**Product:** multi-grip myoelectric left hand with its forearm socket

**Who and why**
- Prosthetists order it from our catalogue for adults who have lost a hand below the elbow.
- Each arm is fitted to one wearer. The other hand is sound and can help.
- Volume: 200 a year.

**What it must do**
- Pinch, tripod grip, key grip, pointing, fist and carrying hook.
- Carry a 15 kg bag in the hooked fingers of a hanging arm, without draining the battery.
- Press with 12 N at each fingertip.
- Close from open hand to fist within 1.5 s, unloaded.
- Take any angle about the forearm and hold it against 2 N m.
- Survive a knock on the back of an open finger.
- Run for 8 h of daily wear on a charge.

**Limits**
- Mass 780 g, socket and battery included.
- Wrist to middle fingertip: 190 mm at most.
- Palm: 85 mm wide at most, thumb not counted.
- The limb ends 115 mm short of the wrist. Whatever lies between must fit there.

**Must fit**
- The adult wrist size, 50 mm outside diameter.
- Two active muscle electrodes, 27 × 18 × 9.5 mm, which must follow the muscle.
- A medical adapter to IEC 60601-1: 10 V within 2%, barrel plug 3.5 × 1.35 mm. The hand must not move while it is plugged in.

**Environment**
- IP52; sweat inside the socket, drips and dust outside.

**Service**
- A clinic can take the hand off without opening palm or socket.
- Any hand fits any socket.

# The design

**What the brief asks of a finger**

1. **Loads.** The bag pulls with 150 N, or 37.5 N a finger. With the handle in the crook of the finger, I estimate up to 2 N m at each knuckle, linkage pull included. Closing 90° in 1.5 s asks 60°/s. Holding is the hard case, and it must use no current.

**Where five motors go**

2. **One gearmotor in each digit.** Motors in the palm could pull cords. On an 11.5 mm knuckle radius, 2 N m would need 2 / 0.0115 = 174 N in every cord, plus a brake for each. A motor in the first link needs neither. Fingers stand 18 mm apart and are 16 mm wide, 17.4 mm over the pivot domes. That leaves room for a 10 mm motor, 25 mm long. It is tilted 14° to the line of the pivots, so its shaft passes behind the knuckle.

3. **A worm holds the bag.** An ordinary 19:1 gear pair would leave 2 / 19 = 0.105 N m on each motor shaft. At 0.14 N m for 0.7 A that is 0.53 A, or up to 2.1 A from the battery for four fingers, and the 1.2 Ah pack could be flat in 34 minutes. A single-start worm with a 5.5° lead angle and plain thrust faces locks itself down to a friction of 0.06; greased, I reckon with 0.1.
   - The worm runs on a fixed sector of a 19-tooth wheel, module 0.6, with 9.15 mm between centres.
   - The bag puts 2 / 0.00573 = 350 N on the teeth. I estimate 720 MPa at a tooth root, where hardened 420 steel yields at about 1,300 MPa.
   - Bronze faces at both ends of the worm take its thrust, so the gearhead doesn't.
   - Speed: 240 rpm / 19 = 76°/s.
   - Torque: 0.14 × 19 × 0.36 efficiency gives about 0.95 N m at the current limit.

4. **A milled frame sets the gear centres.** Motor, worm and knuckle pin sit in one piece of 7075. The two housing halves close round it and don't affect the mesh.

**Bending the fingertip without a second motor**

5. **A crossed four-bar.** The little finger's end link is 35.5 mm long, of which 15 mm is soft tip. The 20.5 mm left can't take a 25 mm motor. Instead, two spring-steel links, 40.3 mm between centres, run from the knuckle base to a pin 8 mm from the middle joint. The end link turns about 102° on the first link while the knuckle turns 90°, so it turns (90 + 102) / 90 = 2.13 times as fast as the knuckle.

6. **A clamp that slips.** Each link has a slot at the pin with 6 mm of travel, clamped by a conical washer. I estimate that 23 N on the back of the fingertip slips it when the finger is half bent, and about 12 N when it is straight. The end link then folds, and is pushed back by hand.

**The thumb: one movement driven, one set by hand**

7. **Flexion uses the same drive module.** Its own stop takes a push on the open thumb past the worm.

8. **The swing clicks.** A sixth gearmotor would add 9.7 g before its gears, and the wearer has a sound hand. Two face-toothed rings of 28 teeth give steps of 360 / 28 = 12.9°, so seven positions lie within the 80° swing. Eight disc springs press the rings together. A click takes about 0.95 N m greased (estimated).

9. **A bellows closes the root.** Its wall is longer than the widest span of the thumb's travel, so it unfolds instead of stretching.

**A wrist that turns and comes off**

10. **Friction for turning.** A wave spring loads two acetal flanges: 480 N × 0.2 × 15 mm × 2 faces = 2.9 N m. The spring puts 480 N on the circlip groove's 39 mm² flank, or 12 MPa. A hanging bag takes 150 N off the upper flange, which leaves (480 + 330) × 0.2 × 15 mm = 2.4 N m.

11. **A bayonet for release.** Screws through the wrist flange could only be reached from inside the palm or the forearm. Three lugs turn 60° under a lip in the 50 mm ring, and one outside screw locks them. The lugs have 0.15 mm of room under the lip, for the differences between hands.

12. **A four-pole coaxial contact on the axis.** A cable would wind up; this turns without end. A turned holder centres the forearm half.

**Palm, forearm and power**

13. **In the palm, metal carries and nylon covers.** A milled chassis joins knuckles and wrist. The palm's powder-printed shells only cover, and no joint depends on them. To open them, the bonded bellows must first be loosened.

14. **The socket hangs on the elbow.** Two wings of its brim close above the elbow's knobs. Electrodes ride on rubber arms in sealed windows. Cells and board stand between limb and wrist.

15. **Supply.** Two cells give 7.4 V. Five bridges limited to 0.7 A draw 3.5 A at most, within the contact's 8 A. The charge socket's switch cuts drives and electrodes when a plug goes in.

16. **Leads.** Motor leads pass on the palm side of the knuckle pin into a slack loop in the palm. The thumb's leads run inside the bellows, and a clip keeps their pull off the sensor's pads.

**How it is made**

At 200 hands a year the digit module runs to 1,000, still too few to justify dies for metal parts.
- 7075 bases, frames, housings and chassis: milled, with pocket corners that a cutter can reach.
- Worm and sector: 420 steel, hardened. The sector is cut from a hobbed wheel.
- Pins, bushes, wrist plug, coupling and ring: turned, with the running fits cut in one chucking. The wrist plug is 7075 and is then hard-anodised; its fits are turned to allow for the layer.
- Links and anchor plates: laser-cut from 301 spring strip, with the round pivot holes reamed.
- Shells, end links and socket: PA12 powder printing, with 0.5 mm of play at printed seats.
- Tips, pads, electrode seals and bellows: moulded. The foam comb is laser-cut.
- Bought: gearmotors, cells, electrodes, display, contacts, springs, O-rings and screws.

**Order of assembly**

1. Build each drive: thrust guide, worm, motor, end cap. Solder and pot the motor tags.
2. Bond the sector to the base, and hang a finger's links on it. Set the drive on the sector, clamp the links to the end link, then close the housing round the pins.
3. Stack click rings, springs, thumb and bracket on the wrist platform.
4. Screw fairing, fingers and hand board to the chassis. Push in the foam comb; add platform and wrist plug.
5. Close the shells and fit the bellows, then the thumb's shell. Add coupling, spring and circlip.
6. Load the socket with electrodes, cells and board on the bench. Fit button, charge socket and wrist ring to the forearm, then slide the socket in, screw it and seal the elbow end.
7. Plug in the wrist contact and screw down its holder. Push the hand in, turn it 60° and lock it.

**Check against the brief**

- Grips: met. Tripod is on the thumb's first click, pinch on the second, key grip on the last. Each finger has its own motor for pointing. Fist and hook bend all four knuckles by up to 90°.
- 15 kg held without current: to be tested. The worms lock, but the motors can't lift that load: 0.95 against 2 N m. The tooth flanks will bed in at first, and the play that this leaves must be measured before release. The printed nylon end links, forearm and socket carry the bag too, and need a lasting load test.
- 12 N at a fingertip: missed. A straight index has an effective lever of 42 + 42 × 2.13 = 131 mm, so 0.95 / 0.131 = 7 N. I estimate 9 N in a pinch and 11 N at the thumb. The longer middle finger would need 12 × 0.139 = 1.67 N m, and a gearhead slow enough for that takes 90 / (76 × 0.95 / 1.67) = 2.1 s to close. A question for the buyer before release: is 7 N enough, or may the fingers grow thicker and heavier round a stronger motor? That motor, the frame and worm to suit it and the grams they add would have to be worked out; the model doesn't have them.
- Closing in 1.5 s: to be tested; 90 / 76 = 1.2 s at the motor's no-load speed, and friction and a low battery add to that.
- Wrist holding 2 N m: to be tested; 2.9 N m calculated, 2.4 N m with the bag hanging. The acetal is under lasting load and may creep; thicker wrist shims would then restore the spring's force.
- Knock on a finger: to be tested.
- 8 h: to be tested. The pack allows a mean of 1,200 / 8 = 150 mA.
- 780 g: to be tested. I estimate 157 g for the fingers, 79 for the thumb, 223 for the palm and 320 for the forearm: 157 + 79 + 223 + 320 = 779 g in all. Two choices bring it there. The wrist plug is hard-anodised 7075; in stainless steel it would weigh 7.15 cm³ × 5.15 g/cm³ = 37 g more. The forearm's wall is 2.4 mm; at 2.8 mm it would weigh about 320 cm² × 0.04 cm × 1 g/cm³ = 13 g more. Without both, the arm would be 49 g too heavy. The socket's wall stays at 2.4 mm, because the arm hangs on its wings. That only just reaches 780 g, and on an estimate, so an arm must be weighed before release, and the wrist's holding test and the bag's load test run on it.
- 190 mm length: met, about 171 mm.
- 85 mm palm: met, 76 mm.
- 115 mm between limb and wrist: met, about 104 mm used.
- 50 mm wrist: met, the ring measures 50 mm outside.
- Electrodes: the windows fit their 27 × 18 mm with 0.5 mm all round. Whether they follow the muscle is to be tested on wearers.
- Charging: met for the 3.5 × 1.35 mm plug. Motion is cut while charging. The medical adapter gives 9.8 to 10.2 V and the charger needs 9 to 10 V, so the diode between them must be chosen to drop 0.2 to 0.8 V.
- IP52: to be tested. Palm and forearm are sealed and exposed electrics potted, but the finger hinges are open and grit can reach their teeth. If dust harms them, the knuckle slots need wiper seals, which aren't in the model yet.
- Hand off without opening palm or socket: met, with one screw and a sixth of a turn.
- Any hand in any socket: not shown yet, even within this range. The lock screw has only 0.05 mm round it in the ring's 3.1 mm hole, so the tolerances of that hole and of the coupling's thread have to be worked out. The bayonet takes no other maker's hand.
- Service limit: pulling the coupling off the wrist plug drags its O-ring over a square groove edge, so a new ring is needed then.

design.py (build123d, millimetres) builds the pieces and their assembly, and ends with product, the parts list, where each made piece names the folder of its shop programs. Its other words: bodies: what moves as one, the first standing still; joins: how the copies of a body hold; joints: a tree, each at 0 in the pose drawn; stops: copies that meet at the end of a range; loops: pins that close a linkage; couples: gears, screws, belts and cables; followers: pushed along until they touch; order: each copy with the way it comes from, and how far; show: about six seconds of the product at work; stands: false if it is held, hung or bolted down; mounted: what a wall, door or bench holds; bends: pressed aside as the other moves; carries: the load of its use; yearly: how many are made in a year; spec: the ratings, loads, sizes and flows of such a product; drives: what moves each axis; tools: tool points with their payload; harnesses: wires and cables with their ends, holds and runs, cut to length. Part 1 of 4:

FILE: design.py
"""Left multi-grip myoelectric hand on its forearm socket: five worm-driven digits, a hand-set thumb swing and a friction wrist."""
import functools
import math
from bisect import bisect
from itertools import accumulate

from build123d import *


# Fits and fasteners
PLAY = 0.04  # off a shaft that runs or slides in
TIGHT = 0.03  # on a shaft that is pressed in
LEAD_IN, GLUE_LINE = 0.3, 0.05
CLEAR = {2: 2.2, 2.5: 2.7, 3: 3.4}  # clearance holes
CAP_HEAD = {2: (3.8, 1.5), 2.5: (4.5, 2), 3: (5.5, 2.5)}  # ISO 4762: head, key
FLAT_HEAD = {2: (4.48, 1.3), 3: (6.72, 2)}  # ISO 10642: head, key
M3_SINK = FLAT_HEAD[3][0] + 0.2
STRETCH, BARB = 0.2, 0.5  # of silicone over its seat; the step that it catches behind
PRINT_PLAY = 0.5  # across a printed seat

# Bought units: display spacer, wrist circlip, swing bush, charge socket
SPACER_SLEEVE_D = 4  # outer diameter
SPACER_SLEEVE_BORE = 2.2  # clearance bore
SPACER_SLEEVE_L = 3  # length
SPACER_SLEEVE_EDGE = 0.2  # edge break
EXTERNAL_CIRCLIP_T = 1.2  # ring thickness
EXTERNAL_CIRCLIP_LUG = 4.4  # height of the lugs, across the ring
EXTERNAL_CIRCLIP_B = 3  # ring's width opposite the gap
EXTERNAL_CIRCLIP_HOLE = 2  # plier holes
EXTERNAL_CIRCLIP_WIDE = 4  # width of a lug, along the ring
EXTERNAL_CIRCLIP_GROOVE = 23.9  # groove diameter
EXTERNAL_CIRCLIP_GAP = 4.2  # gap between the lugs, fitted
FLANGED_BUSH_BORE = 4  # shaft diameter
FLANGED_BUSH_OD = 5.5  # housing bore
FLANGED_BUSH_L = 4  # length in all, flange included
FLANGED_BUSH_FLANGE = 9.5  # flange diameter
FLANGED_BUSH_T = 0.75  # flange thickness
FLANGED_BUSH_CH = 0.5  # length of the lead-in outside
DC_PANEL_SOCKET_PIN = 1.3  # centre pin
DC_PANEL_SOCKET_MOUTH = 3.9  # opening for the plug
DC_PANEL_SOCKET_FLANGE = 10.2  # flange diameter
DC_PANEL_SOCKET_FLANGE_H = 1.5  # flange height
DC_PANEL_SOCKET_NECK = 8  # major diameter of the neck's thread
DC_PANEL_SOCKET_FLATS = 7.3  # across the neck's two flats
DC_PANEL_SOCKET_LEN = 12  # neck length behind the panel's front
DC_PANEL_SOCKET_DEEP = 9  # depth that the plug enters
DC_PANEL_SOCKET_PANEL = 2  # panel thickness as drawn
DC_PANEL_SOCKET_NUT = 10  # nut, across flats
DC_PANEL_SOCKET_NUT_H = 2  # nut height
DC_PANEL_SOCKET_TAGS = [[0, 0], [0, -2.6], [0, 2.6]]  # solder tags, as [x, y]: centre pin, sleeve, switch
DC_PANEL_SOCKET_TAG = [1.6, 0.3, 5]  # tag: width, thickness, length

# Skeleton. Palm and wrist pieces have z = 0 at the forearm's rim; the palm faces +x, the thumb side is -y.
FOREARM_L, SOCKET_L = 190, 245
KNUCKLE_X, KNUCKLE_Z, FINGER_PITCH = -7, 85, 18
PROXIMAL_L = 42
FINGERS = {"index": (42, 42), "middle": (48, 45.5), "ring": (56, 42), "little": (69, 35.5)}  # flexion as drawn, distal length
FINGER_Y = [(k - 1.5) * FINGER_PITCH for k in range(4)]
FINGER_TRAVEL = 90  # in the last three degrees the middle finger's soft tip meets the palm, and the current limit stops it
SWING_AT, SWING, SWING_RANGE = (7, -18), 26, (-1, 79)  # degrees from the palm's normal
THUMB_Z, THUMB_RISE, THUMB_RANGE = 23, 45, (27, 92)  # degrees above level

# Digit drive: x along the motor, y to the back of the finger, z along the knuckle pin
MOTOR_TILT = 14  # against the line of the two pivots
MODULE, TEETH, SHIFT, PRESSURE, BACKLASH = 0.6, 19, 0.45, 20, 0.06
WORM_PITCH_D, WORM_L = 6.3, 6
WORM_D, WORM_ROOT = WORM_PITCH_D + 2 * MODULE, WORM_PITCH_D - 2.5 * MODULE
LEAD_ANGLE = math.degrees(math.asin(MODULE / WORM_PITCH_D))  # 5.5 degrees: with its plain thrust faces it locks down to a friction of 0.06
LEAD = math.pi * MODULE / math.cos(math.radians(LEAD_ANGLE))
PITCH_R = TEETH * LEAD / math.tau
CENTRES = round(PITCH_R + SHIFT * MODULE + WORM_PITCH_D / 2, 2)
SECTOR_D, SECTOR_W, SECTOR_SIDE = round(2 * (PITCH_R + (1 + SHIFT) * MODULE), 1), 5, 4.3  # the flat toward the palm
SECTOR_SEAT, TENON_W, FORK_FLOOR = 3.5, 4, 5.1  # the base's tenon: its top behind the pin, width, root
SADDLE_FLOOR, SADDLE_END, SADDLE_R = 2.9, 4.9, 0.5
RUN_OUT = (3, -3.4)  # corner of the relief that ends the row of teeth
TAG_POTTING, SENSOR_POTTING_T = (3.6, 4.8, 2, 1.2), 1.8  # high, wide, thick, corner
MOTOR_D, MOTOR_L, MOTOR_FACE, TAG_L = 10, 25, 7.3, 1.4
NOSE_D, NOSE_L, NOSE_THREAD_L, FINE_PITCH = 5.5, 2.2, 2.6, 0.5
SHAFT_D, SHAFT_FLATS, JOURNAL_D = 2.5, 2, 2
WORM_BORE = (SHAFT_D + 0.1, SHAFT_FLATS + 0.1, 0.3)  # wide, high, corner
GUIDE_D, GUIDE_T, GUIDE_L, FRAME_BORE = 6, 0.8, 1.9, NOSE_D - FINE_PITCH
THRUST_FACE = (WORM_L + PLAY) / 2
WORM_POCKET, WORM_FLOOR, WORM_HEADROOM = (7.9, 2 * (THRUST_FACE + GUIDE_T)), 5.6, 0.4  # wide, long
CAP_L = 3.1
FRAME_W, FRAME_BACK, FRAME_LOW, FRAME_TOP = 10, -6.3, 4.2, 13
LUG_R, LUG_IN, LUG_OUT = 3.2, 2.6, 4.1
SHELF_LOW, SHELF_TOP, SHELF_END, LEAD_GROOVE = -0.6, 2.6, 30.5, (2.2, 1.7)  # groove: wide, deep

# Knuckle base and links
PIN_D, PIN_HEAD, PIN_SCREW, PIN_SINK, PIN_SLOT = 3, 4.6, 2, 2.7, (1, 0.5)  # slot: wide, deep
BUSH_D, BUSH_HEAD = 4, 4.6
CHEEK_R, CHEEK_IN, CHEEK_OUT = 3.2, 4.2, 5.9
NECK_W, NECK_T, BLOCK_R = 7, 4, 7.9
FOOT_TOP, FOOT_SOLE, FOOT_W = 14.5, 18, 14
KEY_W, KEY_H, KEYWAY_H = 3, 1, 1.2
FOOT_SCREWS = [(-4, 4.5), (-4, -4.5)]  # both toward the palm, where a key reaches them past the hand board
WIRE_NOTCH = (3, 4)  # deep, wide
DOWEL_D, DOWEL_AT = 2, 5.7
PLATE_T, LINK_T, LINK_IN = 1, 0.6, 5.2
ANCHOR_R, ANCHOR_ANGLE, ANCHOR_D = 8.8, 20, 2.5
CRANK_R, CRANK_ANGLE, LINK_PIN_D, SLEEVE_D = 8, 32, 2, 3
LINK_L, LINK_BOW, LINK_W, LINK_BEND, EYE_R = 40.3, 4, 3.6, 30, 2.2
LINK_SLOT = (6, 2.2)  # travel, width
CONE_WASHER, LINK_NUT = (5, 2.2, 0.4, 0.13), (4, 1)  # outside, bore, thickness, cone as fitted; across flats, height
MAGNET_D, MAGNET_L, MAGNET_R = 2, 3, 9.9
SENSOR_BOARD, SENSOR_END, SENSOR_PADS, SENSOR_Z = (14.5, 5.6, 0.8), 4, 9, 4.95
SENSOR_PARTS = [((0, 0), (3, 3, 1.3)), ((3, -0.9), (0.6, 1.1, 0.6)), ((5, 0), (0.6, 1.1, 0.6))]  # chip, capacitor, resistor: place, size

# Finger housing
HALF_W, EDGE_R = 8, 3
KNUCKLE_R, BULGE, EAR_R, BACK_Y = 11.5, (0.5, 3.5, 12.6), 5.4, 13.8
DOME_R, DOME_FLAT, DOME_H = 8, 3, 0.7
HEAD_DEPTH, PLATE_DEPTH, LINK_DEPTH, MOTOR_DEPTH, WINDOW_DEPTH, TONGUE_DEPTH, SLOT_DEPTH = 7.4, 7.05, 5.95, 5.05, 3.8, 3.2, 2.2
WINDOW, LEDGE_Y = (MOTOR_FACE - 0.3, MOTOR_FACE + MOTOR_L + 0.4), 12.6  # over the motor, under the cover
KNUCKLE_GROOVE = (-6, 2.5, 15)  # along the back of the knuckle: from, to, floor
COVER = (5.6, 34.6, 10.6, 1.3)  # from, to, width, crown
PAD_W, PAD_FROM, PAD_TO = 9.8, 13.5, 32.6

# Distal link. Rows of a sculpted body: x along it, y0 to y1 across, z0 to z1 high, fullness.
TONGUE_W, TONGUE_R, TIP_L = 6, 5.6, 15
TAG_HOLLOW, TONGUE_GROOVE = (8.9, -69, 2.8), (2.3, -79, 3)  # from the pivot, degrees, radius; floor from the link pin, degrees, width
TIP = [(0, -6.8, 6.8, -5.2, 6.2, 2.6), (4, -6.9, 6.9, -5.6, 5.2, 2.5), (15, -6.6, 6.6, -5.4, 3.9, 2.3)]
SPIGOT = (10, 7.6, 5)  # long, wide, high

# Thumb
THUMB = [(29, -11.5, 11.5, -7.3, 17.7, 3.3), (38, -11.3, 11.3, -6, 17.7, 2.7), (48, -11, 11, -3.5, 17.8, 2.5), (58, -10.8, 10.8, -2.6, 18, 2.5),
         (68, -10.6, 10.6, -4.8, 17.9, 2.4), (76, -10.2, 10.2, -6.2, 17.1, 2.3), (91.5, -9.8, 9.8, -5.6, 16.1, 2.2)]
THUMB_SEAM = [(31, -12, 0), (39, 13, 9), (68, 14.3, 8), (78, 20, 0)]
THUMB_PAD_LINE = [(28.5, -12, 0), (44, 1.2, 6), (72, 4, 25), (93, 20, 0)]
THUMB_NECK = (21, 10.6, 11.6)  # from, half sizes
THUMB_LIP = (33.4, -10.4, 10.4, -8, 10, 2.8)  # a row: the raised edge at the pad's root
THUMB_GROOVE, THUMB_NOTCH = (0.7, 0.5), (74.4, 17, 1.6)  # along the seam: wide, deep; across the back, behind the tip: place, radius
THUMB_SCREWS = (38, 58)
THUMB_STOP_NOSE, THUMB_STOP_CORNER = 6.2, 1.5
THUMB_PEGS, PEG_D, PEG_L = (51, 65), 5, 5
THUMB_NOSE, NOSE_DIP = (78, 10), 30  # the spigot that holds the pad's tip: root, degrees

# Thumb swing
CARRIER_FACE, CARRIER_TOE, CARRIER_BACK, CARRIER_TOP, TOE_TOP, HEEL_TOP = 6, 9.5, 5, 32, 15.8, 18
SWING_D, SWING_HEAD, SWING_HOLE, SWING_THREAD, SWING_NUT = 4, (6, 1.5), 6.2, 3, (5.5, 2.4)  # nut: across flats, height
STOP_D, STOP_L, STOP_SEAT = 4, 14, 3.98  # reamed under size for the dowel
SHIM_T, DISC, DISCS = 0.5, (8, 4.2, 0.4, 0.1), 8  # disc spring: outside, bore, thickness, cone as fitted (0.2 when free)
CLICKS, CLICK_D, CLICK_T, CLICK_LIFT = 28, 16, 2, 0.28  # teeth; outside; from the back to the teeth's middle; depth of the mesh
CLICK_FLANK = 30  # degrees from the ring's face
CLICK_FALL = math.tan(math.pi / 2 / CLICKS) * math.tan(math.radians(CLICK_FLANK))
CLICK_HUB, CLICK_RECESS, CLICK_ROOM = (5.2, 8.4, 2.5), (9, 1.4), 0.6  # from the axis to its short end, across flats, high; across, floor; over the upper ring
CLICK_PILOT_L = 2  # the round collar on the hub
BRACKET_T, BRACKET_EYE, BRACKET_SCREWS, BRACKET_THREAD_L = 5, SWING_THREAD + PLAY, (-25.5, -20.3), 7

# Bellows. A ring: centre, degrees round and up of its axis, half width, half height, fullness.
ROOT = ((15, -21.5, 23.2), 45, 0, 26.3, 21.8, 2.4)
ROOT_LIP, ROOT_BEAD, ROOT_WALL, BELLOWS_WALL = 3, 1.3, 2.3, 1
CRESTS = [((23.5, -28.2, 24), 39, 9, 25.6, 24.3, 2.2), ((31.1, -30.4, 23.4), 34, 20, 20.8, 21.7, 2.3), ((37.8, -32.5, 28.6), 30, 34, 17, 17, 2.3)]
CREST_BIAS, FOLD_WALL, FOLD_TIP, HEM = 1.2, 0.8, 0.7, 0.7  # drawn out toward the palm; wall; half the width of a rim; the root's rolled hem
FOLDS = [(3.5, 9, 3, 8), (9.5, 4, 7.5, 3), (7.5, 2.5, 6, 3), (5, 1, 0, 1)]  # depth of each valley: toward the palm, outward, above, below

# Palm: up the hand, thumb side to little finger's side, palm to back, fullness
PALM = [(0.6, -27.2, 27.2, -27.2, 27.2, 2), (12, -30, 29, -24.5, 26.6, 2.25), (24, -33, 31.5, -20.5, 26.6, 2.6), (36, -34.3, 33.5, -17, 26.8, 3.1),
        (48, -35, 36, -14.5, 27, 3.8), (62, -37, 38, -12, 27.6, 4.7), (73, -38, 38, -11, 27.8, 5), (81, -37.6, 37.6, -10.5, 27, 5), (86.5, -37, 37, -10, 25.4, 5)]
SHELL_WALL, SHELL_SPLIT, SEAM = 2, 3, 0.2
FAIRING_Z, FAIRING_SLOPE = 67.6, 15.5
PANEL = [(-19, 17, 5), (19, 17, 5), (24, 34, 20), (22, 60.5, 9), (-22, 60.5, 9), (-24, 34, 20)]
NAIL_RECESS = [(-20, 23, 0), (-20, 43, 0), (-27.5, 35, 4), (-26, 27, 4)]  # beside the panel
PANEL_PROUD, RECESS = 1, 0.7
WRIST_COVER = [(-19, -2, 0), (19, -2, 0), (16, 23, 14), (-16, 23, 14)]
EMBLEM_D, EMBLEM_Z = 15, 11.5
PALM_PAD, PALM_PAD_T = [(-31, 49, 4), (-3, 49, 10), (9, 32, 6), (25, 32, 6), (30, 70, 4), (-32, 70, 4)], 1.2
PALM_CREASE = [(-30, 58, 0), (2, 56, 22), (17, 30, 0), (17.9, 30.5, 0), (2.6, 57, 23), (-30, 59, 0)]
PALM_BRANCH = [(-24, 58.2, 0), (-8, 48, 0), (-6.2, 48, 0), (-22.2, 58.2, 0)]  # a second crease, down to the thumb's root
SCORE, BOSS_SCORE, HEEL_SCORE = (0.4, 0.35), -5, (-16.5, 5, 16)  # fine grooves: wide, deep; round the bellows' boss; beside the wrist cover: x, from, to
LAP, LAPS = 1.7, [(1, 10, 57), (-1, 48, 57)]  # lips under the seam: width; side, from, to

# Chassis
PLATFORM_D, PLATFORM_Z, PLATFORM_TOP = 49.4, 1.5, 6.5
RIM_BEAD = 1  # of sealant, to each side of the platform's edge
SPINE_BACK, SPINE_FRONT, HEEL_FRONT, BAR_FRONT = -18, -14, -5, 0
BAR_TOP, BAR_T, BAR_HALF, HEEL_T = KNUCKLE_Z - FOOT_SOLE, 5, 34, 5
KNUCKLE_SEAL, KNUCKLE_SEAL_T, SQUEEZE = (0, -36.3, 36.3, -9.8, 26, 4.9), FOOT_SOLE - FOOT_TOP, 0.4  # a row as for the palm
HEEL_SCREWS = [(-11, -13.5), (-11, 13.5)]
HAND_BOARD, HAND_BOARD_AT = (40, 45, 1), (-11.5, 3, 35.5)
HAND_BOARD_HOLES = [(x, y) for y in (-17, 17) for x in (-11.5, 11.5)]
SOCKET_ORDER, SOCKET_PITCH, SOCKET_ROW = ["thumb", *FINGERS], 7.8, 5.5  # the digits' sockets on the hand board
WRIST_ROW = -15.6  # the pins of the wrist's header on it
SHELL_SCREWS = [(-17, 24.5), (17, 24.5), (-18, 50), (18, 50)]
FAIRING_SCREWS = [(-26, 59.5), (26, 59.5)]
PALM_SCREWS, RIM_THREAD_L = [(-18, 64.5), (18, 64.5)], 4.9
DISPLAY, DISPLAY_GLASS, DISPLAY_PITCH, DISPLAY_Z = (27.3, 27.8, 1.2), (26.7, 19.3, 1.5), 23.5, 42

# Wrist
PLUG_D, PLUG_BORE, PLUG_FLANGE, FLANGE_T, PILOT = 25, 21, 41, 3.6, (18, 3)
PLUG_CIRCLE, PLUG_START = 16.6, 80
RAMP_D, RAMP_ANGLE, RAMP_R = 24.2, 18, 1  # lead-ins for the wrist's O-ring, ISO 3601-2: small end, degrees, blend into the journal
WRIST_BUSH = (28, 5.6, 35, 1)  # outside, long, flange, flange thickness
COUPLING_D, COUPLING_L = 46, 12
RING_D, RING_BORE, RING_LIP, RING_FLOOR, RING_TOP = 50, 36, 2.5, 3, -1  # outside, the 50 mm of an adult wrist; inside, the maker's own bayonet
LIP_BORE, SKIRT_D, BAYONET_D, BAYONET_T, LIP_PLAY = 40, 39.8, 45, 2, 0.15
BAYONET_TURN, NOTCH_ARC, RELIEF_ARC, NOTCH_W = 60, 46, 56, 6  # degrees: to lock; of the lip's notches; of the cuts between the lugs
BAYONET_PIN, BAYONET_SEAT, BAYONET_STOP = (2.5, 4), 2.48, 89.2  # the dowel that ends the turn, its hole, degrees round
LOCK_TURN, LOCK_Z, LOCK_SEAT, LOCK_HOLE, LOCK_THREAD_L = 90, -10.5, 28.4, 3.1, 5.6
HOLDER_T, HOLDER_CIRCLE = 2.5, 20.3
HOLDER_D, HOLDER_EARS_D, HOLDER_EAR_W, HOLDER_EAR_R = 39, 45.5, 8, 3  # disc; over the ears, their width, the radius at their roots
HOLDER_SPIGOT, HOLDER_HOLLOW, HOLDER_RELIEF = RING_BORE - PLAY, 32, (RING_BORE - 0.6, 1)  # centres it in the ring: outside, inside; floor and width of the groove at its root
SEAL_GROOVE, SEAL_Z = (44.4, 1.4), -4.8  # floor, width: a 1 mm cord is squeezed 20%
WAVE = (35, 25.3, 0.8, 1.4)  # outside, bore, thickness, working height
COAX_D, COAX_L, COAX_NECK, COAX_BOSS = 12.5, 24, 10, (8, 4.5)  # the boss from which the leads leave: across, high
COAX_STEPS = [(8, 5), (5.5, 10), (3, 14)]  # of the contacts: across, depth in the socket
FLANGE_Z = PLATFORM_Z - FLANGE_T
COUPLING_TOP = FLANGE_Z - WRIST_BUSH[3]
COUPLING_Z = COUPLING_TOP - COUPLING_L
WAVE_Z = COUPLING_Z - WRIST_BUSH[3] - SHIM_T - WAVE[3]
CIRCLIP_Z = WAVE_Z - SHIM_T - EXTERNAL_CIRCLIP_T
CIRCLIP_GROOVE_TOP = CIRCLIP_Z + EXTERNAL_CIRCLIP_T + 0.1
PLUG_END = CIRCLIP_Z - 2
PLUG_JOURNAL = PLUG_D - 2 * PLAY
RAMP_L = (PLUG_JOURNAL - RAMP_D) / 2 / math.tan(math.radians(RAMP_ANGLE))
LIP_Z = COUPLING_Z - RING_LIP
BAYONET_Z = LIP_Z - LIP_PLAY - BAYONET_T
HOLDER_TOP = PLUG_END - 1.5
HOLDER_Z = HOLDER_TOP - HOLDER_T
RING_Z = HOLDER_Z - RING_FLOOR

# Forearm, rows as for the palm
FOREARM = [(-FOREARM_L, -38.6, 38.6, -46.6, 31.1, 2), (-150, -37.1, 37.1, -44.4, 30.8, 2), (-112, -34.6, 34.6, -40.4, 30.4, 2), (-86, -32.6, 32.6, -36.6, 29.8, 2),
           (-60, -30.8, 30.8, -32.8, 29.3, 2), (-29, -29.1, 29.1, -29.8, 28.7, 2), (0, -28.5, 28.5, -28.5, 28.5, 2)]
FOREARM_WALL = 2.4
BUTTON_Z, BUTTON_TURN, BUTTON_SEAT = -42, -13, 31.6
BEZEL_D, BEZEL_T, BUTTON_D, BUTTON_HEAD, BUTTON_TAG_PITCH = 20, 2.2, 12, 14, 2
PORT_Z, PORT_TURN, PORT_SEAT = -72, 32, 32.5
SOCKET = [(-SOCKET_L, -33, 33, -40.2, 24.8, 2), (-236, -34, 34, -38.2, 22.8, 2), (-218, -36, 36, -45.2, 29.8, 2), (-FOREARM_L, -36, 36, -44, 28.5, 2), (-180, -35.6, 35.6, -43.3, 28.3, 2),
          (-164, -33.5, 33.5, -36.6, 22.2, 2), (-135, -29, 29, -31.5, 19.5, 2), (-101, -27.5, 27.5, -30, 18.5, 2)]
BRIM = [(-45, -192, 0), (-45, -250, 0), (45, -250, 0), (45, -214, 0), (24, -214, 10), (19, 0.1 - SOCKET_L, 12), (-19, 0.1 - SOCKET_L, 12), (-24, -192, 12)]  # what is trimmed away, seen from the side
SOCKET_WALL, SOCKET_DOME, SOCKET_SCREW_Z, SOCKET_RIB_Z = 2.4, 21, -150, -124
BRIM_BEAD = 1.2  # of sealant, wide and high
ELECTRODE, ELECTRODE_Z, ELECTRODE_AT = (18, 27, 9.5), -142, [(0, 27.7, 9), (180, 15.2, 4)]  # degrees round, radius, degrees of lean
ARM, ARM_PIN, ARM_Z = (3, 5, 1.5), (3, 6), 6.4  # an electrode's rubber arm: wide, long, thick; its cross pin; height over the skin
ELECTRODE_R, COLLAR_T, COLLAR_SEAT, COLLAR_GRIP, COLLAR_Z = 3, 1.5, 1.2, 0.15, (1.8, 4.8)  # corner; its seal: wall, room, stretch, from and to over the skin
BATTERY, BATTERY_TOP = (12.5, 35, 54), -43
TRAY_X, TRAY_T, TRAY_END = -6, 2, -99
TRAY_FEET = [(12, -10), (12, 10)]
ARM_BOARD, ARM_BOARD_AT = (40, 46, 1), (-1, 0, -70)
ARM_BOARD_HOLES = [(x, y) for y in (-20, 3) for x in (-17, 17)]

UP = (Align.CENTER, Align.CENTER, Align.MIN)
DOWN = (Align.CENTER, Align.CENTER, Align.MAX)
CUT = Mode.SUBTRACT
UPRIGHT = Plane((0, 0, 0), x_dir=(0, 0, 1), z_dir=(-1, 0, 0))  # rows of palm and forearm
LENGTHWISE = Plane((0, 0, 0), x_dir=(1, 0, 0), z_dir=(0, 1, 0))  # rows of the digits


def polar(radius, degrees, centre=(0, 0)):
    return centre[0] + radius * math.cos(math.radians(degrees)), centre[1] + radius * math.sin(math.radians(degrees))


MIDDLE = polar(PROXIMAL_L, MOTOR_TILT)
ANCHOR = polar(ANCHOR_R, ANCHOR_ANGLE)
CRANK = polar(CRANK_R, -CRANK_ANGLE)
MAGNET_AT = polar(MAGNET_R, 180 + MOTOR_TILT + FINGER_TRAVEL / 2)
SWING_MID, SWING_HALF = sum(SWING_RANGE) / 2, (SWING_RANGE[1] - SWING_RANGE[0]) / 2
STOP_PIN = polar((FOOT_W + STOP_D) / 2 / math.cos(math.radians(SWING_HALF)), 90 - SWING_MID, SWING_AT)
CLICK = 360 / CLICKS
CLICK_TURN = -SWING - 3.5 * CLICK  # of the fixed ring: the thumb clicks in at 0 (tripod), 13 (pinch), 26 and so on to 77 degrees (key grip)
PLUG_SCREWS = [polar(PLUG_CIRCLE, PLUG_START + 90 * k) for k in range(4)]
HOLDER_SCREWS = [polar(HOLDER_CIRCLE, 120 * k) for k in range(3)]  # under the notches, where a key reaches them
DISPLAY_SCREWS = [(side * DISPLAY_PITCH / 2, DISPLAY_Z - side * DISPLAY_PITCH / 2) for side in (-1, 1)]
BAR_SCREWS = [(KNUCKLE_X - back, y - side) for y in FINGER_Y for back, side in FOOT_SCREWS]
CLICK_Z = PLATFORM_TOP + 2 * CLICK_T  # the back of the upper ring
CARRIER_Z, DISC_Z, DISC_H = CLICK_Z + CLICK_ROOM, CLICK_Z + CLICK_HUB[2] + CLICK_PILOT_L, DISC[2] + DISC[3]
DISC_SEAT = (DISC[0] + 0.2, DISC_Z + DISCS * DISC_H)  # across, floor
CLICK_PILOT_D = DISC_SEAT[0] - 2 * PLAY
BRACKET_Z = CARRIER_TOP + FLANGED_BUSH_T + SHIM_T


# ---------------------------------------------------------------- outlines and sculpted bodies

def belt(*circles):
    """The face inside a belt led anticlockwise round circles (x, y, r); a negative r bends it inward, 0 is a corner."""
    spans = []
    for (x0, y0, r0), (x1, y1, r1) in zip(circles, circles[1:] + circles[:1]):
        out = math.degrees(math.atan2(y1 - y0, x1 - x0) - math.acos(round((r0 - r1) / math.hypot(x1 - x0, y1 - y0), 12)))
        spans.append((polar(r0, out, (x0, y0)), polar(r1, out, (x1, y1)), out))
    edges = []
    for (x, y, r), (_, arrive, before), (leave, onward, after) in zip(circles, spans[-1:] + spans, spans):
        if r:
            turn = (after - before) % 360 - 360 * (r < 0)
            edges.append(Edge.make_three_point_arc(arrive, polar(r, before + turn / 2, (x, y)), leave))
        if math.dist(leave, onward) > 1e-6:
            edges.append(Edge.make_line(leave, onward))
    return Face(Wire(edges))


def outline(*corners):
    """The face inside anticlockwise corners (x, y, radius)."""
    circles = []
    for a, b, c in zip(corners[-1:] + corners, corners, corners[1:] + corners[:1]):
        back, on = (Vector(p[0] - b[0], p[1] - b[1]).normalized() for p in (a, c))
        turn = on.cross(back).Z
        centre = Vector(b[:2]) + (back + on) * (b[2] / abs(turn))
        circles.append((centre.X, centre.Y, math.copysign(b[2], turn)))
    return belt(*circles)


def section(x, y0, y1, z0, z1, n):
    """A superellipse across X: n = 2 is an ellipse, 6 nearly a rectangle."""
    edges, turns = [], [k * math.pi / 400 for k in range(401)]
    for high in ((z1 - z0) / 2, (z0 - z1) / 2):
        fine = [Vector(x, (y0 + y1) / 2 + (y1 - y0) / 2 * math.copysign(abs(math.cos(t)) ** (2 / n), math.cos(t)),
                       (z0 + z1) / 2 + high * round(math.sin(t), 12) ** (2 / n)) for t in turns]
        run = [0, *accumulate((b - a).length for a, b in zip(fine, fine[1:]))]
        spots = [(bisect(run, s := run[-1] * k / 12) - 1, s) for k in range(1, 12)]
        points = [fine[0], *(fine[i] + (fine[i + 1] - fine[i]) * ((s - run[i]) / (run[i + 1] - run[i])) for i, s in spots), fine[-1]]
        ways = [Vector(0, 0, math.copysign(run[-1] / 12, way * high)) for way in (1, -1)]
        edges.append(Edge.make_spline(points, ways, parameters=list(range(13)), scale=False))
    return Wire(edges)


def even(rows, count):
    """Rows at even steps, on curves that pass through the given ones without overshooting."""
    steps = [math.hypot(b[0] - a[0], max(abs(v - u) for u, v in zip(a[1:5], b[1:5]))) for a, b in zip(rows, rows[1:])]
    rates = [[(v - u) / h for u, v in zip(a, b)] for a, b, h in zip(rows, rows[1:], steps)]
    slopes = [rates[0], *([2 * p * q / (p + q) if p * q > 0 else 0 for p, q in zip(a, b)] for a, b in zip(rates, rates[1:])), rates[-1]]
    out = []
    for i in range(count):
        s, k = i * sum(steps) / (count - 1), 0
        while k < len(steps) - 1 and s > steps[k]:
            s, k = s - steps[k], k + 1
        t, h = s / steps[k], steps[k]
        out.append([(1 + 2 * t) * (1 - t) ** 2 * a + t * (1 - t) ** 2 * h * p + t * t * (3 - 2 * t) * b + t * t * (t - 1) * h * q
                    for a, b, p, q in zip(rows[k], rows[k + 1], slopes[k], slopes[k + 1])])
    return out


def body(rows, at, wall=0.0, dome=0.0, count=18):
    """A smooth solid through rows. wall gives the room inside it, which runs past its open ends; dome closes the far end over that depth."""
    if wall:
        near = [(rows[max(k - 1, 0)], rows[min(k + 1, len(rows) - 1)]) for k in range(len(rows))]
        rows = [[r[0], *(r[i] + wall * math.hypot(1, (b[i] - a[i]) / (b[0] - a[0])) * (1 if i % 2 else -1) for i in range(1, 5)), r[5]] for r, (a, b) in zip(rows, near)]
        rows[0][0] -= 0.5
        rows[-1][0] += -wall if dome else 0.5
    if dome:
        x, y0, y1, z0, z1, n = rows[-1]
        y, z = (y0 + y1) / 2, (z0 + z1) / 2
        rows = rows[:-1] + [(x - (dome - wall) * (1 - math.sqrt(1 - f * f)), y + (y0 - y) * f, y + (y1 - y) * f, z + (z0 - z) * f, z + (z1 - z) * f, n)
                            for f in (1, 0.97, 0.93, 0.87, 0.8, 0.7, 0.6, 0.5, 0.4, 0.3, 0.2, 0.12)]
    return Solid.make_loft([at * section(*r) for r in even(rows, count)])


def ring_plane(ring):
    centre, around, up = ring[:3]
    level, rise = polar(1, up)
    return Plane(centre, x_dir=(*polar(1, 90 - around), 0), z_dir=(*polar(level, -around), rise))


def ring_wire(ring, less=0.0, along=0.0):
    wide, high = ring[3] - less, ring[4] - less
    plane = ring_plane(ring)
    return Plane(plane.origin, x_dir=plane.z_dir, z_dir=plane.y_dir) * section(along, -wide, wide, -high, high, ring[5])


def radial(turn, radius, z):
    """A place on the forearm's wall, with z pointing outward and y up."""
    return Plane((*polar(radius, turn), z), x_dir=(*polar(1, turn + 90), 0), z_dir=(*polar(1, turn), 0))


def turned(*profile):
    """A round piece from its half section, as (diameter, z)."""
    with BuildPart() as piece:
        with BuildSketch(Plane.XZ):
            Polygon(*[(d / 2, z) for d, z in profile], align=None)
        revolve(axis=Axis.Z)
    return piece.part


def slotted(profile):
    """A round piece with a screwdriver's slot in its lower end."""
    with BuildPart() as piece:
        add(turned(*profile))
        with Locations((0, 0, profile[0][1])):
            Box(10, *PIN_SLOT, align=UP, mode=CUT)
    return piece.part


def washer(outside, bore, thick):
    return turned((bore, 0), (outside, 0), (outside, thick), (bore, thick))


# ---------------------------------------------------------------- the digit module, five times the same

def make_knuckle_base():
    with BuildPart() as base:
        with BuildSketch():  # fork
            add(belt((0, 0, CHEEK_R), (-SECTOR_SEAT, NECK_W / 2, 0), (-FOOT_TOP, NECK_W / 2, 0), (-FOOT_TOP, -NECK_W / 2, 0), (-SECTOR_SEAT, -NECK_W / 2, 0)))
            Circle(BLOCK_R, mode=Mode.INTERSECT)
        extrude(amount=CHEEK_OUT, both=True)
        with Locations((-SECTOR_SEAT, 0)):
            Box(FOOT_TOP, FOOT_W, 2 * CHEEK_IN, align=(Align.MIN, Align.CENTER, Align.CENTER), mode=CUT)
        with BuildSketch(Plane.YZ.offset(-FORK_FLOOR)):  # these leave the tenon that takes the sector's torque
            with GridLocations(TENON_W + NECK_W, 0, 2, 1):
                RectangleRounded(NECK_W, 2 * CHEEK_IN, 1.55)
        extrude(amount=FORK_FLOOR, mode=CUT)
        with Locations(Plane.YZ.offset(-FOOT_SOLE)):  # neck, foot and key
            Box(NECK_W, NECK_T, FOOT_SOLE - DOWEL_AT, align=UP)
            Box(FOOT_W, FOOT_W, FOOT_SOLE - FOOT_TOP, align=UP)
            Box(KEY_W - PLAY, FOOT_W, KEY_H, align=DOWN)
        with BuildSketch(Plane.YZ.offset(-FOOT_SOLE)):
            with Locations(*FOOT_SCREWS):
                Circle(2.5 / 2)
            with Locations((-FOOT_W / 2, 0)):  # the motor leads pass here
                RectangleRounded(2 * WIRE_NOTCH[0], WIRE_NOTCH[1], 1.6)
        extrude(amount=FOOT_SOLE - FOOT_TOP, mode=CUT)
        Hole(BUSH_D / 2)
        with Locations((-DOWEL_AT, 0)):
            Hole(DOWEL_D / 2)
    return base.part


def bush_profile(length, *head):
    """From the mouth by which the pin enters, round the outside."""
    outside = BUSH_D + TIGHT
    return [(PIN_D, LEAD_IN), (PIN_D + 2 * LEAD_IN, 0), *head, (outside, head[-1][1] if head else 0), (outside, length - LEAD_IN), (outside - LEAD_IN, length), (PIN_D, length)]


KNUCKLE_BUSH = bush_profile(CHEEK_OUT + PLATE_T - CHEEK_IN, (BUSH_HEAD - PLAY, 0), (BUSH_HEAD - PLAY, PLATE_T))  # its head stops on the cheek and centres the anchor plate
MIDDLE_BUSH = bush_profile(2 * TONGUE_DEPTH - 0.1)


def make_knuckle_bush():
    return turned(*KNUCKLE_BUSH)


def make_middle_bush():
    return turned(*MIDDLE_BUSH)


def wheel_outline():
    """Involute teeth with round roots; a gap lies along x."""
    pressure = math.atan(math.tan(math.radians(PRESSURE)) / math.cos(math.radians(LEAD_ANGLE)))
    base_r, middle = PITCH_R * math.cos(pressure), PITCH_R + SHIFT * MODULE
    gap = LEAD / 2 + BACKLASH - 2 * SHIFT * MODULE * math.tan(pressure)

    def flank(turn, side):
        rolls = [(r, math.acos(base_r / r)) for r in (middle - MODULE, middle, SECTOR_D / 2)]
        return [polar(r, turn + side * math.degrees(gap / 2 / PITCH_R - math.tan(pressure) + pressure + math.tan(roll) - roll)) for r, roll in rolls]

    arcs, step = [], 360 / TEETH
    for k in range(TEETH):
        rising, falling = flank(k * step, 1), flank((k + 1) * step, -1)[::-1]
        arcs += [(flank(k * step, -1)[0], polar(middle - 1.25 * MODULE, k * step), rising[0]), rising, (rising[-1], polar(SECTOR_D / 2, (k + 0.5) * step), falling[0]), falling]
    return Face(Wire([Edge.make_three_point_arc(*points) for points in arcs]))


def make_gear_sector():
    """Cut from a hobbed wheel whose helix is the worm's lead angle, and hardened. Its ground saddle straddles the base's tenon, and is bonded there while a pin lines it up with the bushes."""
    twist = math.degrees(SECTOR_W * math.tan(math.radians(LEAD_ANGLE)) / PITCH_R)
    with BuildPart() as sector:
        loft([Pos(0, 0, share * SECTOR_W) * Rot(0, 0, share * twist) * wheel_outline() for share in (-0.5, 0, 0.5)])
        with Locations(Plane.XY.offset(-SECTOR_W / 2).reverse()):
            CounterSinkHole(PIN_D / 2, PIN_D / 2 + LEAD_IN, counter_sink_angle=90)
        with BuildSketch():
            with Locations((-SADDLE_FLOOR, 0)):
                RectangleRounded(SECTOR_D, TENON_W + PLAY, SADDLE_R, align=(Align.MAX, Align.CENTER))
            with Locations(RUN_OUT):
                RectangleRounded(SECTOR_D, SECTOR_D, SADDLE_R, align=(Align.MIN, Align.MAX))
        extrude(amount=SECTOR_W, both=True, mode=CUT)
        split(bisect_by=Plane.YZ.offset(-SADDLE_END))
        split(bisect_by=Plane.ZX.offset(-SECTOR_SIDE))  # the motor's leads pass here
    return sector.part


def groove_width(diameter):
    return LEAD / 2 + (diameter - WORM_PITCH_D) * math.tan(math.radians(PRESSURE))


def make_worm():
    over = WORM_D + 0.2
    with BuildPart() as groove:
        with BuildSketch(Plane.XZ):
            Polygon(*[(d / 2, side * groove_width(d) / 2) for d, side in ((WORM_ROOT, -1), (over, -1), (over, 1), (WORM_ROOT, 1))], align=None)
        sweep(path=Edge.make_helix(LEAD, LEAD, WORM_PITCH_D / 2), is_frenet=True)
    with BuildPart() as worm:
        Cylinder(WORM_D / 2, WORM_L, rotation=(0, 0, 50))
        for turn in range(-2, 2):
            add(Pos(0, 0, turn * LEAD) * groove.part, mode=CUT)
        with BuildSketch():  # slides on the shaft's two flats
            RectangleRounded(*WORM_BORE)
        extrude(amount=WORM_L, both=True, mode=CUT)
    return worm.part


THRUST_GUIDE = [(SHAFT_D + PLAY, 0), (GUIDE_D, 0), (GUIDE_D, GUIDE_T), (FRAME_BORE + TIGHT, GUIDE_T), (FRAME_BORE + TIGHT, GUIDE_L - LEAD_IN), (FRAME_BORE - LEAD_IN, GUIDE_L), (SHAFT_D + PLAY, GUIDE_L)]
END_CAP = [(JOURNAL_D, 0), (NOSE_D, 0), (NOSE_D, CAP_L - LEAD_IN), (NOSE_D - 2 * LEAD_IN, CAP_L), (JOURNAL_D, CAP_L)]


def make_thrust_guide():
    """Takes the worm's thrust and, as the shaft's front bearing, its side load; neither reaches the gearhead."""
    return turned(*THRUST_GUIDE)


def make_end_cap():
    """Sets the worm's end play and carries the end of the shaft."""
    return slotted(END_CAP)


MESH_WINDOW = (12, WORM_FLOOR + 0.1)  # length and height of the step that clears the sector
LEAD_WELL, LEAD_Y = 9.6, SHELF_LOW + LEAD_GROOVE[1] / 2  # where the leads leave their groove


def make_drive_frame():
    """Holds motor, worm and knuckle pin in one piece, so the gear centres don't depend on the housing. Its shelf carries the grip pad, clear of the motor."""
    with BuildPart() as frame:
        extrude(outline((FRAME_BACK, FRAME_LOW, 0), (MOTOR_FACE, FRAME_LOW, 0), (MOTOR_FACE, FRAME_TOP, 0), (FRAME_BACK, FRAME_TOP, 0.6)), FRAME_W / 2, both=True)
        extrude(belt((-LUG_R, FRAME_LOW, 0), (0, 0, LUG_R), (4.6, SHELF_LOW - 1.6, -1.6), (SHELF_END, SHELF_LOW, 0), (SHELF_END, SHELF_TOP, 0),
                     (MOTOR_FACE + 1.55, SHELF_TOP + 1.55, -1.55), (MOTOR_FACE, FRAME_LOW, 0)), LUG_OUT, both=True)
        for length, height in [(2 * LEAD_WELL, FRAME_LOW), MESH_WINDOW]:
            with BuildSketch(Plane.ZX.offset(-LUG_R)):
                RectangleRounded(2 * LUG_IN, length, 1.05)
            extrude(amount=LUG_R + height, mode=CUT)
        with BuildSketch(Plane.ZX.offset(FRAME_TOP)):  # the worm is laid in from above
            RectangleRounded(*WORM_POCKET, 1.05)
        extrude(amount=WORM_FLOOR - FRAME_TOP, mode=CUT)
        with Locations((SHELF_END, SHELF_LOW)):
            Box(SHELF_END - MOTOR_FACE, LEAD_GROOVE[1], LEAD_GROOVE[0], align=(Align.MAX, Align.MIN, Align.CENTER), mode=CUT)
        with Locations(Plane.XY.offset(-LUG_OUT).reverse()):
            CounterSinkHole(PIN_D / 2, PIN_D / 2 + LEAD_IN, counter_sink_angle=90)
        with Locations(Plane((0, CENTRES, 0), z_dir=(1, 0, 0))):
            Cylinder(FRAME_BORE / 2, MOTOR_FACE, align=UP, mode=CUT)
            Cylinder(NOSE_D / 2, -FRAME_BACK, align=DOWN, mode=CUT)  # M5.5 x 0.5 at both ends
        with Locations(Plane((MOTOR_FACE, CENTRES, 0), z_dir=(1, 0, 0))):
            Cylinder(NOSE_D / 2, NOSE_THREAD_L, align=DOWN, mode=CUT)
    return frame.part


def housing_outline(more=0.0):
    circles = [(0, 0, KNUCKLE_R), (25, -15, -17), (*MIDDLE, EAR_R), (32.8, BACK_Y + 6, -6), (10.5, BACK_Y + 5, -5), BULGE]
    return belt(*[(x, y, r + more) for x, y, r in circles])


@functools.cache
def make_near_housing():
    """The half on the thumb's side. It takes the two pivot screws and the angle magnet."""
    straight, bent = (polar(ANCHOR_R, ANCHOR_ANGLE + MOTOR_TILT + a) for a in (0, FINGER_TRAVEL))
    eye = EYE_R + 0.4
    with BuildPart() as half:
        extrude(housing_outline(), HALF_W)
        fillet(half.edges().group_by(Axis.Z)[-1], EDGE_R)
        with Locations((0, 0, HALF_W)):
            Cone(DOME_R, DOME_FLAT, DOME_H, align=UP)
        # Room for the anchor plate and the link pin's head, the link, the drive, the tongue and the base's neck
        extrude(belt((*straight, eye), (0, 0, ANCHOR_R + eye), (*bent, eye), (0, 0, BLOCK_R + 0.3)), PLATE_DEPTH, mode=CUT)
        extrude(belt((35.4, 4.2, 3), (41, -2, 3), (47.8, 6.2, 3), (41, 9.8, -4)), HEAD_DEPTH, mode=CUT)
        extrude(outline((2, 0, 0), (13, -2.2, 1.6), (13, -9, 0), (51, -9, 0), (51, 9.8, 0), (41, 6.9, 3), (36, 7.4, 3), (14, 7.4, 3), (2, 11, 0)), LINK_DEPTH, mode=CUT)
        extrude(outline((FRAME_BACK - 0.5, -1, 0), (COVER[1] + 2, -1, 0), (COVER[1] + 2, 7, 0), (COVER[1], 7, 0), (COVER[1], 11.6, 1.05), (WINDOW[1], 11.6, 0), (WINDOW[1], LEDGE_Y, 1),
                        (MOTOR_FACE + 2, LEDGE_Y, 0), (MOTOR_FACE + 0.5, FRAME_TOP, 1.05), (FRAME_BACK - 0.5, FRAME_TOP, 1.05)), MOTOR_DEPTH, mode=CUT)  # the frame's top bears here without play
        with BuildSketch():  # over the worm
            with Locations((0, FRAME_TOP + WORM_HEADROOM)):
                RectangleRounded(WORM_POCKET[1], 3, 1.05, align=(Align.CENTER, Align.MAX))
        extrude(amount=MOTOR_DEPTH, mode=CUT)
        extrude(outline((WINDOW[0], 5, 0), (WINDOW[1], 5, 0), (WINDOW[1], 18, 0), (WINDOW[0], 18, 0)), WINDOW_DEPTH, mode=CUT)
        extrude(outline((COVER[1], 0, 0), (50, 0, 0), (50, 18, 0), (COVER[1], 18, 0)), TONGUE_DEPTH, mode=CUT)
        start, end, floor = KNUCKLE_GROOVE
        extrude(outline((start, floor, 0), (end, floor, 1.55), (end + 1, floor + 3, 0), (start, floor + 3, 0)), SLOT_DEPTH, mode=CUT)
        stop = NECK_W / 2 + 0.05  # the slot's end stops the straight finger, and takes a push on the open hand past the worm
        extrude(Rot(0, 0, MOTOR_TILT) * outline((-16, stop, 0), (-16, -16, 0), (12, -16, 0), (9.4, -7, 0), (9.4, -2, 0), (0, stop, 0)), SLOT_DEPTH, mode=CUT)
        with Locations((*MAGNET_AT, SLOT_DEPTH)):
            Cylinder((MAGNET_D + 0.1) / 2, MAGNET_L, align=UP, mode=CUT)
        with Locations((0, 0, HALF_W + DOME_H), (*MIDDLE, HALF_W)):
            CounterSinkHole(PIN_D / 2, PIN_HEAD / 2, counter_sink_angle=90)
    return half.part


def make_far_housing():
    with BuildPart() as half:
        add(make_near_housing().mirror(Plane.XY))
    return half.part


def pin_profile(half):
    """A countersunk pin, held by its slot while the M2 screw goes into its other end."""
    shank, end = PIN_D - PLAY, half - 0.95
    return [(0, -half), (PIN_HEAD - 0.4, -half), (PIN_HEAD - 0.4, -half + 0.2), (shank, (PIN_HEAD - shank) / 2 - half), (shank, end - 0.1), (shank - 0.1, end), (0, end)]


KNUCKLE_PIN, MIDDLE_PIN, PIN_THREAD_L = pin_profile(HALF_W + DOME_H), pin_profile(HALF_W), 4.8


def pivot_pin(profile):
    with BuildPart() as pin:
        add(slotted(profile))
        with Locations((0, 0, profile[-1][1])):
            CounterSinkHole(PIN_SCREW / 2, PIN_SINK / 2, PIN_THREAD_L, 90)
    return pin.part


def make_knuckle_pin():
    return pivot_pin(KNUCKLE_PIN)


def make_middle_pin():
    return pivot_pin(MIDDLE_PIN)


def pad_outline(more=0.0):
    return outline((PAD_FROM, -6.2 - more, 0), (21, -4 - more, 25), (PAD_TO + more, -2.2 - more, 0), (PAD_TO + more, SHELF_TOP, 0), (PAD_FROM, SHELF_TOP, 0))


def make_finger_pad():
    """The grip face, proud of the links' edges. It wraps the frame's shelf and shuts the motor's leads in."""
    with BuildPart() as pad:
        extrude(pad_outline(), PAD_W / 2, both=True)
        fillet([e for e in pad.edges().filter_by(Plane.XY) if max(v.Y for v in e.vertices()) < 0], 2.5)
        add(pad_room(), mode=CUT)
    return pad.part


def pad_room():
    return Pos(PAD_FROM, SHELF_LOW, -LUG_OUT) * Solid.make_box(PAD_TO - PAD_FROM, SHELF_TOP - SHELF_LOW, 2 * LUG_OUT)


def make_sensor_board():
    """Its origin lies under the Hall sensor."""
    with BuildPart() as board:
        with Locations((-SENSOR_END, 0)):
            Box(*SENSOR_BOARD, align=(Align.MIN, Align.CENTER, Align.MIN))
    return board.part

# ---------------------------------------------------------------- fingers

def make_anchor_plate():
    with BuildPart() as plate:
        with BuildSketch():
            add(belt((-DOWEL_AT, 0, EYE_R), (0, 0, 3.6), (*ANCHOR, EYE_R), (0, 0, 3.6)))
            Circle(BUSH_HEAD / 2, mode=CUT)
            with Locations((-DOWEL_AT, 0), ANCHOR):
                Circle(DOWEL_D / 2, mode=CUT)
        extrude(amount=PLATE_T)
    return plate.part


ANCHOR_PIN = [(0, -0.75), (ANCHOR_D - PLAY, -0.75), (ANCHOR_D - PLAY, 0), (DOWEL_D + TIGHT, 0), (DOWEL_D + TIGHT, PLATE_T - 0.1), (DOWEL_D - 0.15, PLATE_T), (0, PLATE_T)]
LINK_OUT = LINK_IN + LINK_T
HEAD_SEAT, LINK_HEAD = LINK_OUT + sum(CONE_WASHER[2:]), (4, 0.9)
LINK_PIN_END = LINK_OUT + LINK_NUT[1] + LEAD_IN
LINK_PIN = [(0, -HEAD_SEAT - LINK_HEAD[1]), (LINK_HEAD[0], -HEAD_SEAT - LINK_HEAD[1]), (LINK_HEAD[0], -HEAD_SEAT), (LINK_PIN_D, -HEAD_SEAT), (LINK_PIN_D, LINK_PIN_END - LEAD_IN),
            (LINK_PIN_D - 2 * LEAD_IN, LINK_PIN_END), (0, LINK_PIN_END)]
LINK_SLEEVE = [(LINK_PIN_D + PLAY, -LINK_IN), (SLEEVE_D, -LINK_IN), (SLEEVE_D, LINK_IN), (LINK_PIN_D + PLAY, LINK_IN)]
PLATE_OUT = CHEEK_OUT + PLATE_T
PLATE_PIN = [(0, -PLATE_OUT), (DOWEL_D - PLAY / 2, -PLATE_OUT), (DOWEL_D - PLAY / 2, PLATE_OUT - 0.15), (DOWEL_D - LEAD_IN, PLATE_OUT), (0, PLATE_OUT)]


def make_plate_pin():
    """Clocks both anchor plates on the base; the housing's halves shut it in."""
    return turned(*PLATE_PIN)


def make_anchor_pin():
    return turned(*ANCHOR_PIN)


def make_link_pin():
    """Clamps both links on the ends of their sleeve, with the 200 N of a conical washer."""
    return slotted(LINK_PIN)


def make_link_sleeve():
    return turned(*LINK_SLEEVE)


def make_link():
    """Pulls the distal link shut by the end of its slot. A knock on the back of the finger slips the clamp at 120 N (23 N at the tip, 2.5 N m at the worm,
    as drawn), and the distal link folds along the slot; pushed back by hand, it is in its place again."""
    middle, (travel, wide) = (LINK_L / 2, LINK_BEND - LINK_BOW), LINK_SLOT
    along = 180 + math.degrees(math.atan2(LINK_BOW, LINK_L / 2 - EYE_R))
    ends = [polar((wide - LINK_PIN_D) / 2 + slip, along, (LINK_L, 0)) for slip in (0, travel)]
    with BuildPart() as link:
        with BuildSketch():
            add(belt((0, 0, EYE_R), (*middle, LINK_BEND + LINK_W / 2), (*ends[1], EYE_R), (LINK_L, 0, EYE_R), (*ends[1], EYE_R), (*middle, LINK_W / 2 - LINK_BEND)))
            Circle(ANCHOR_D / 2, mode=CUT)
            add(belt(*[(*end, wide / 2) for end in ends]), mode=CUT)
        extrude(amount=LINK_T)
    return link.part


def make_finger_cover():
    start, end, wide, crown = COVER
    side = [(start, wide / 2, 4), (end - 5.5, wide / 2, 3), (end - 1.5, WINDOW_DEPTH, 2), (end, WINDOW_DEPTH, 0.5)]
    with BuildPart() as cover:
        extrude(LENGTHWISE.offset(BACK_Y) * outline(*[(x, -y, r) for x, y, r in side], *side[::-1]), crown + 1)
        with Locations(Plane((0, BACK_Y + crown - 24, 0), z_dir=(1, 0, 0))):
            Cylinder(24, end, align=UP, mode=Mode.INTERSECT)
        extrude(housing_outline(), HALF_W, both=True, mode=CUT)
        with Locations((sum(WINDOW) / 2, BACK_Y)):  # a spigot locates it in the window
            Box(WINDOW[1] - WINDOW[0] - PRINT_PLAY, 1.8, 2 * WINDOW_DEPTH - PRINT_PLAY)
        with Locations(Plane((WINDOW[0], CENTRES, 0), z_dir=(1, 0, 0))):
            Cylinder(MOTOR_D / 2 + 0.1, WINDOW[1] - WINDOW[0], align=UP, mode=CUT)
    return cover.part


def tip_spigot(less=0.0):
    long, wide, high = SPIGOT
    with BuildPart() as spigot:
        with BuildSketch(Plane.YZ):
            RectangleRounded(high - less, wide - less, 2)
        extrude(amount=long)
        fillet(spigot.edges().group_by(Axis.X)[-1], 1.5)
        with BuildSketch(Plane.YZ.offset(3.5)):  # barb
            RectangleRounded(high - less + 2 * BARB, wide - less + 2 * BARB, 2 + BARB)
        extrude(amount=2, taper=10)
    return spigot.part


def distal_core(length):
    end = length - TIP_L
    rows = [(3, -6.6, 6.6, -5.6, 5.7, 3), (0.55 * end, -7, 7, -6.2, 6.3, 3), (0.85 * end, -6.8, 6.8, -5.2, 6.2, 2.7), (end, *TIP[0][1:4], 5.9, TIP[0][5])]
    with BuildPart() as core:
        add(body(rows, LENGTHWISE))
        extrude(outline((0, -9, 0), (17.5, -9, 0), (3.5, 8, 0), (0, 8, 0)), HALF_W, both=True, mode=CUT)  # clears ears and links
        with BuildSketch():  # the tongue runs on as a strip along the back
            add(belt((0, 0, TONGUE_R), (*CRANK, 2.9), (17, -4, 0), (end - 0.4, 0, 0), (end - 0.4, 6.1, 0), (0.55 * end, -38.2, 45)))
        extrude(amount=TONGUE_W / 2, both=True)
        flare = outline((end - 4, -TONGUE_W / 2, 0), (end - 0.4, -5.2, 0), (end - 0.4, 5.2, 0), (end - 4, TONGUE_W / 2, 0))  # and spreads toward the tip
        add(Solid.extrude(LENGTHWISE * flare, (0, 9, 0)) & Pos(0, 0.35) * body(rows, LENGTHWISE))
        extrude(belt((*CRANK, 2.5), (15, -3.5, 0), (10, 2, 0)), LINK_IN - 0.15, both=True)
        add(Pos(end, 0, 0) * tip_spigot())
        with Locations(polar(*TAG_HOLLOW[:2])):  # in a fist, these clear the motor's potted tags and its leads
            Cylinder(TAG_HOLLOW[2], 2 * HALF_W, mode=CUT)
        floor, turn, wide = TONGUE_GROOVE
        with Locations(Pos(*polar(floor, turn, CRANK)) * Rot(0, 0, turn)):
            Box(2, 8, wide, align=(Align.MIN, Align.CENTER, Align.CENTER), mode=CUT)
        Hole((BUSH_D + 0.3) / 2)
        with Locations(CRANK):
            Hole((SLEEVE_D + 0.2) / 2)
    return core.part


def make_distal_core():
    return distal_core(FINGERS["index"][1])


def make_long_distal_core():
    return distal_core(FINGERS["middle"][1])


def make_short_distal_core():
    return distal_core(FINGERS["little"][1])


def fingertip_body():
    return body(TIP, LENGTHWISE, dome=6.5)


def make_fingertip():
    with BuildPart() as tip:
        add(fingertip_body())
        add(tip_spigot(STRETCH), mode=CUT)
    return tip.part


# ---------------------------------------------------------------- thumb

THUMB_MID = (THUMB[0][3] + THUMB[0][4]) / 2
THUMB_RIB_Y, THUMB_SCREW_Y = 12, (0.5, 7)
NOSE_AT = Pos(*THUMB_NOSE) * Rot(0, 0, -NOSE_DIP)


@functools.cache
def thumb_body(wall=0.0):
    return body(THUMB, LENGTHWISE, wall, dome=10)


def pad_side_of(line, shift=0.0):
    """All that lies on the pad's side of a parting line."""
    face = outline((line[0][0], -30, 0), (110, -30, 0), (110, line[-1][1], 0), *line[::-1])
    return Solid.extrude(Pos(shift, -shift, -20) * face, (0, 0, 40))


def thumb_room():
    """The housing slides in here, along x."""
    with BuildPart() as room:
        for low, end in ((0.8, COVER[1] + 2), (2.9, MIDDLE[0] + EAR_R + 0.25)):
            with BuildSketch(Plane.YZ.offset(end)):
                with Locations((low, 0)):
                    RectangleRounded(MIDDLE[1] + EAR_R + 0.15 - low, 2 * HALF_W + PRINT_PLAY, EDGE_R, align=(Align.MIN, Align.CENTER))
            extrude(amount=PAD_FROM - end)
        extrude(pad_outline(0.2), PAD_W / 2 + 0.4, both=True)
    return room.part


def make_thumb_sleeve():
    start, wide, high = THUMB_NECK
    with BuildPart() as sleeve:
        add(thumb_body())
        add(pad_side_of(THUMB_SEAM), mode=CUT)
        with Locations(THUMB_NOTCH[:2]):
            Cylinder(THUMB_NOTCH[2], 30, mode=CUT)
        neck = ((start - 1.8, 0), (start - 1.2, STRETCH + BARB), (start - 0.3, STRETCH), (THUMB[0][0] + 0.5, STRETCH))  # the bellows' cuff grips it behind a bead
        add(Solid.make_loft([LENGTHWISE * section(x, -wide - more, wide + more, THUMB_MID - high - more, THUMB_MID + high + more, THUMB[0][5]) for x, more in neck], ruled=True))
        add(thumb_room(), mode=CUT)
        with Locations((start, BACK_Y + COVER[3] + 0.1)):  # this rib bears on the finger cover
            Box(15, 1.2, TONGUE_W, align=(Align.MIN, Align.MIN, Align.CENTER))
        with Locations((COVER[1] + 0.6, THUMB_RIB_Y)):  # rib between the housing's ears
            Box(27, 4.5, TONGUE_W, align=(Align.MIN, Align.MIN, Align.CENTER))
        with Locations(*[Plane((x, THUMB_RIB_Y, 0), z_dir=(0, 1, 0)) for x in THUMB_SCREWS]):
            Cylinder(1.75 / 2, 4.9, align=UP, mode=CUT)
    return sleeve.part


def thumb_pegs(d, length):
    """Barbed"""
    (x0, y0, _), (x1, y1, _) = THUMB_PAD_LINE[1:3]
    peg = turned((0, -1), (d, -1), (d, PEG_L / 2), (d + 2 * BARB, PEG_L / 2), (d - 2 * BARB, length), (0, length))
    return [Pos(x, y0 + (x - x0) * (y1 - y0) / (x1 - x0)) * Rot(-90, 0, 0) * peg for x in THUMB_PEGS]


def make_thumb_core():
    """Its post stands behind the middle pin and its step under it, which locks the thumb's shell on the housing."""
    with BuildPart() as core:
        add(thumb_body())
        extrude(Face(LENGTHWISE * section(*THUMB_LIP)), 5, dir=(1, 0, 0))
        add(pad_side_of(THUMB_SEAM, SEAM), mode=Mode.INTERSECT)
        add(pad_side_of(THUMB_SEAM) - pad_side_of(THUMB_SEAM, THUMB_GROOVE[0]) - thumb_body(THUMB_GROOVE[1]), mode=CUT)
        with Locations(THUMB_NOTCH[:2]):
            Cylinder(THUMB_NOTCH[2], 30, mode=CUT)
        add(thumb_room(), mode=CUT)
        with Locations((COVER[1] + 0.6, -1)):  # post between the housing's ears
            Box(3.9, THUMB_RIB_Y + 1, TONGUE_W, align=(Align.MIN, Align.MIN, Align.CENTER))
            Box(12, MIDDLE[1] - PIN_D / 2 + 1, TONGUE_W, align=(Align.MIN, Align.MIN, Align.CENTER))
        with Locations((COVER[1], THUMB_RIB_Y)):
            Box(28, 6, TONGUE_W + 0.4, align=(Align.MIN, Align.MIN, Align.CENTER), mode=CUT)
        with Locations(*[Plane((x, y, 0), z_dir=(0, 1, 0)) for x, y in zip(THUMB_SCREWS, THUMB_SCREW_Y)]):
            Cylinder(2.4 / 2, 14, align=UP, mode=CUT)
            Cylinder(4.6 / 2, 14, align=DOWN, mode=CUT)
        add(pad_side_of(THUMB_PAD_LINE), mode=CUT)
        add(thumb_pegs(PEG_D, PEG_L + 0.3), mode=CUT)
        add(NOSE_AT * tip_spigot())
    return core.part


def make_thumb_pad():
    with BuildPart() as pad:
        add(thumb_body())
        add(pad_side_of(THUMB_PAD_LINE), mode=Mode.INTERSECT)
        add(thumb_pegs(PEG_D + STRETCH, PEG_L))
        add(NOSE_AT * tip_spigot(STRETCH), mode=CUT)
    return pad.part
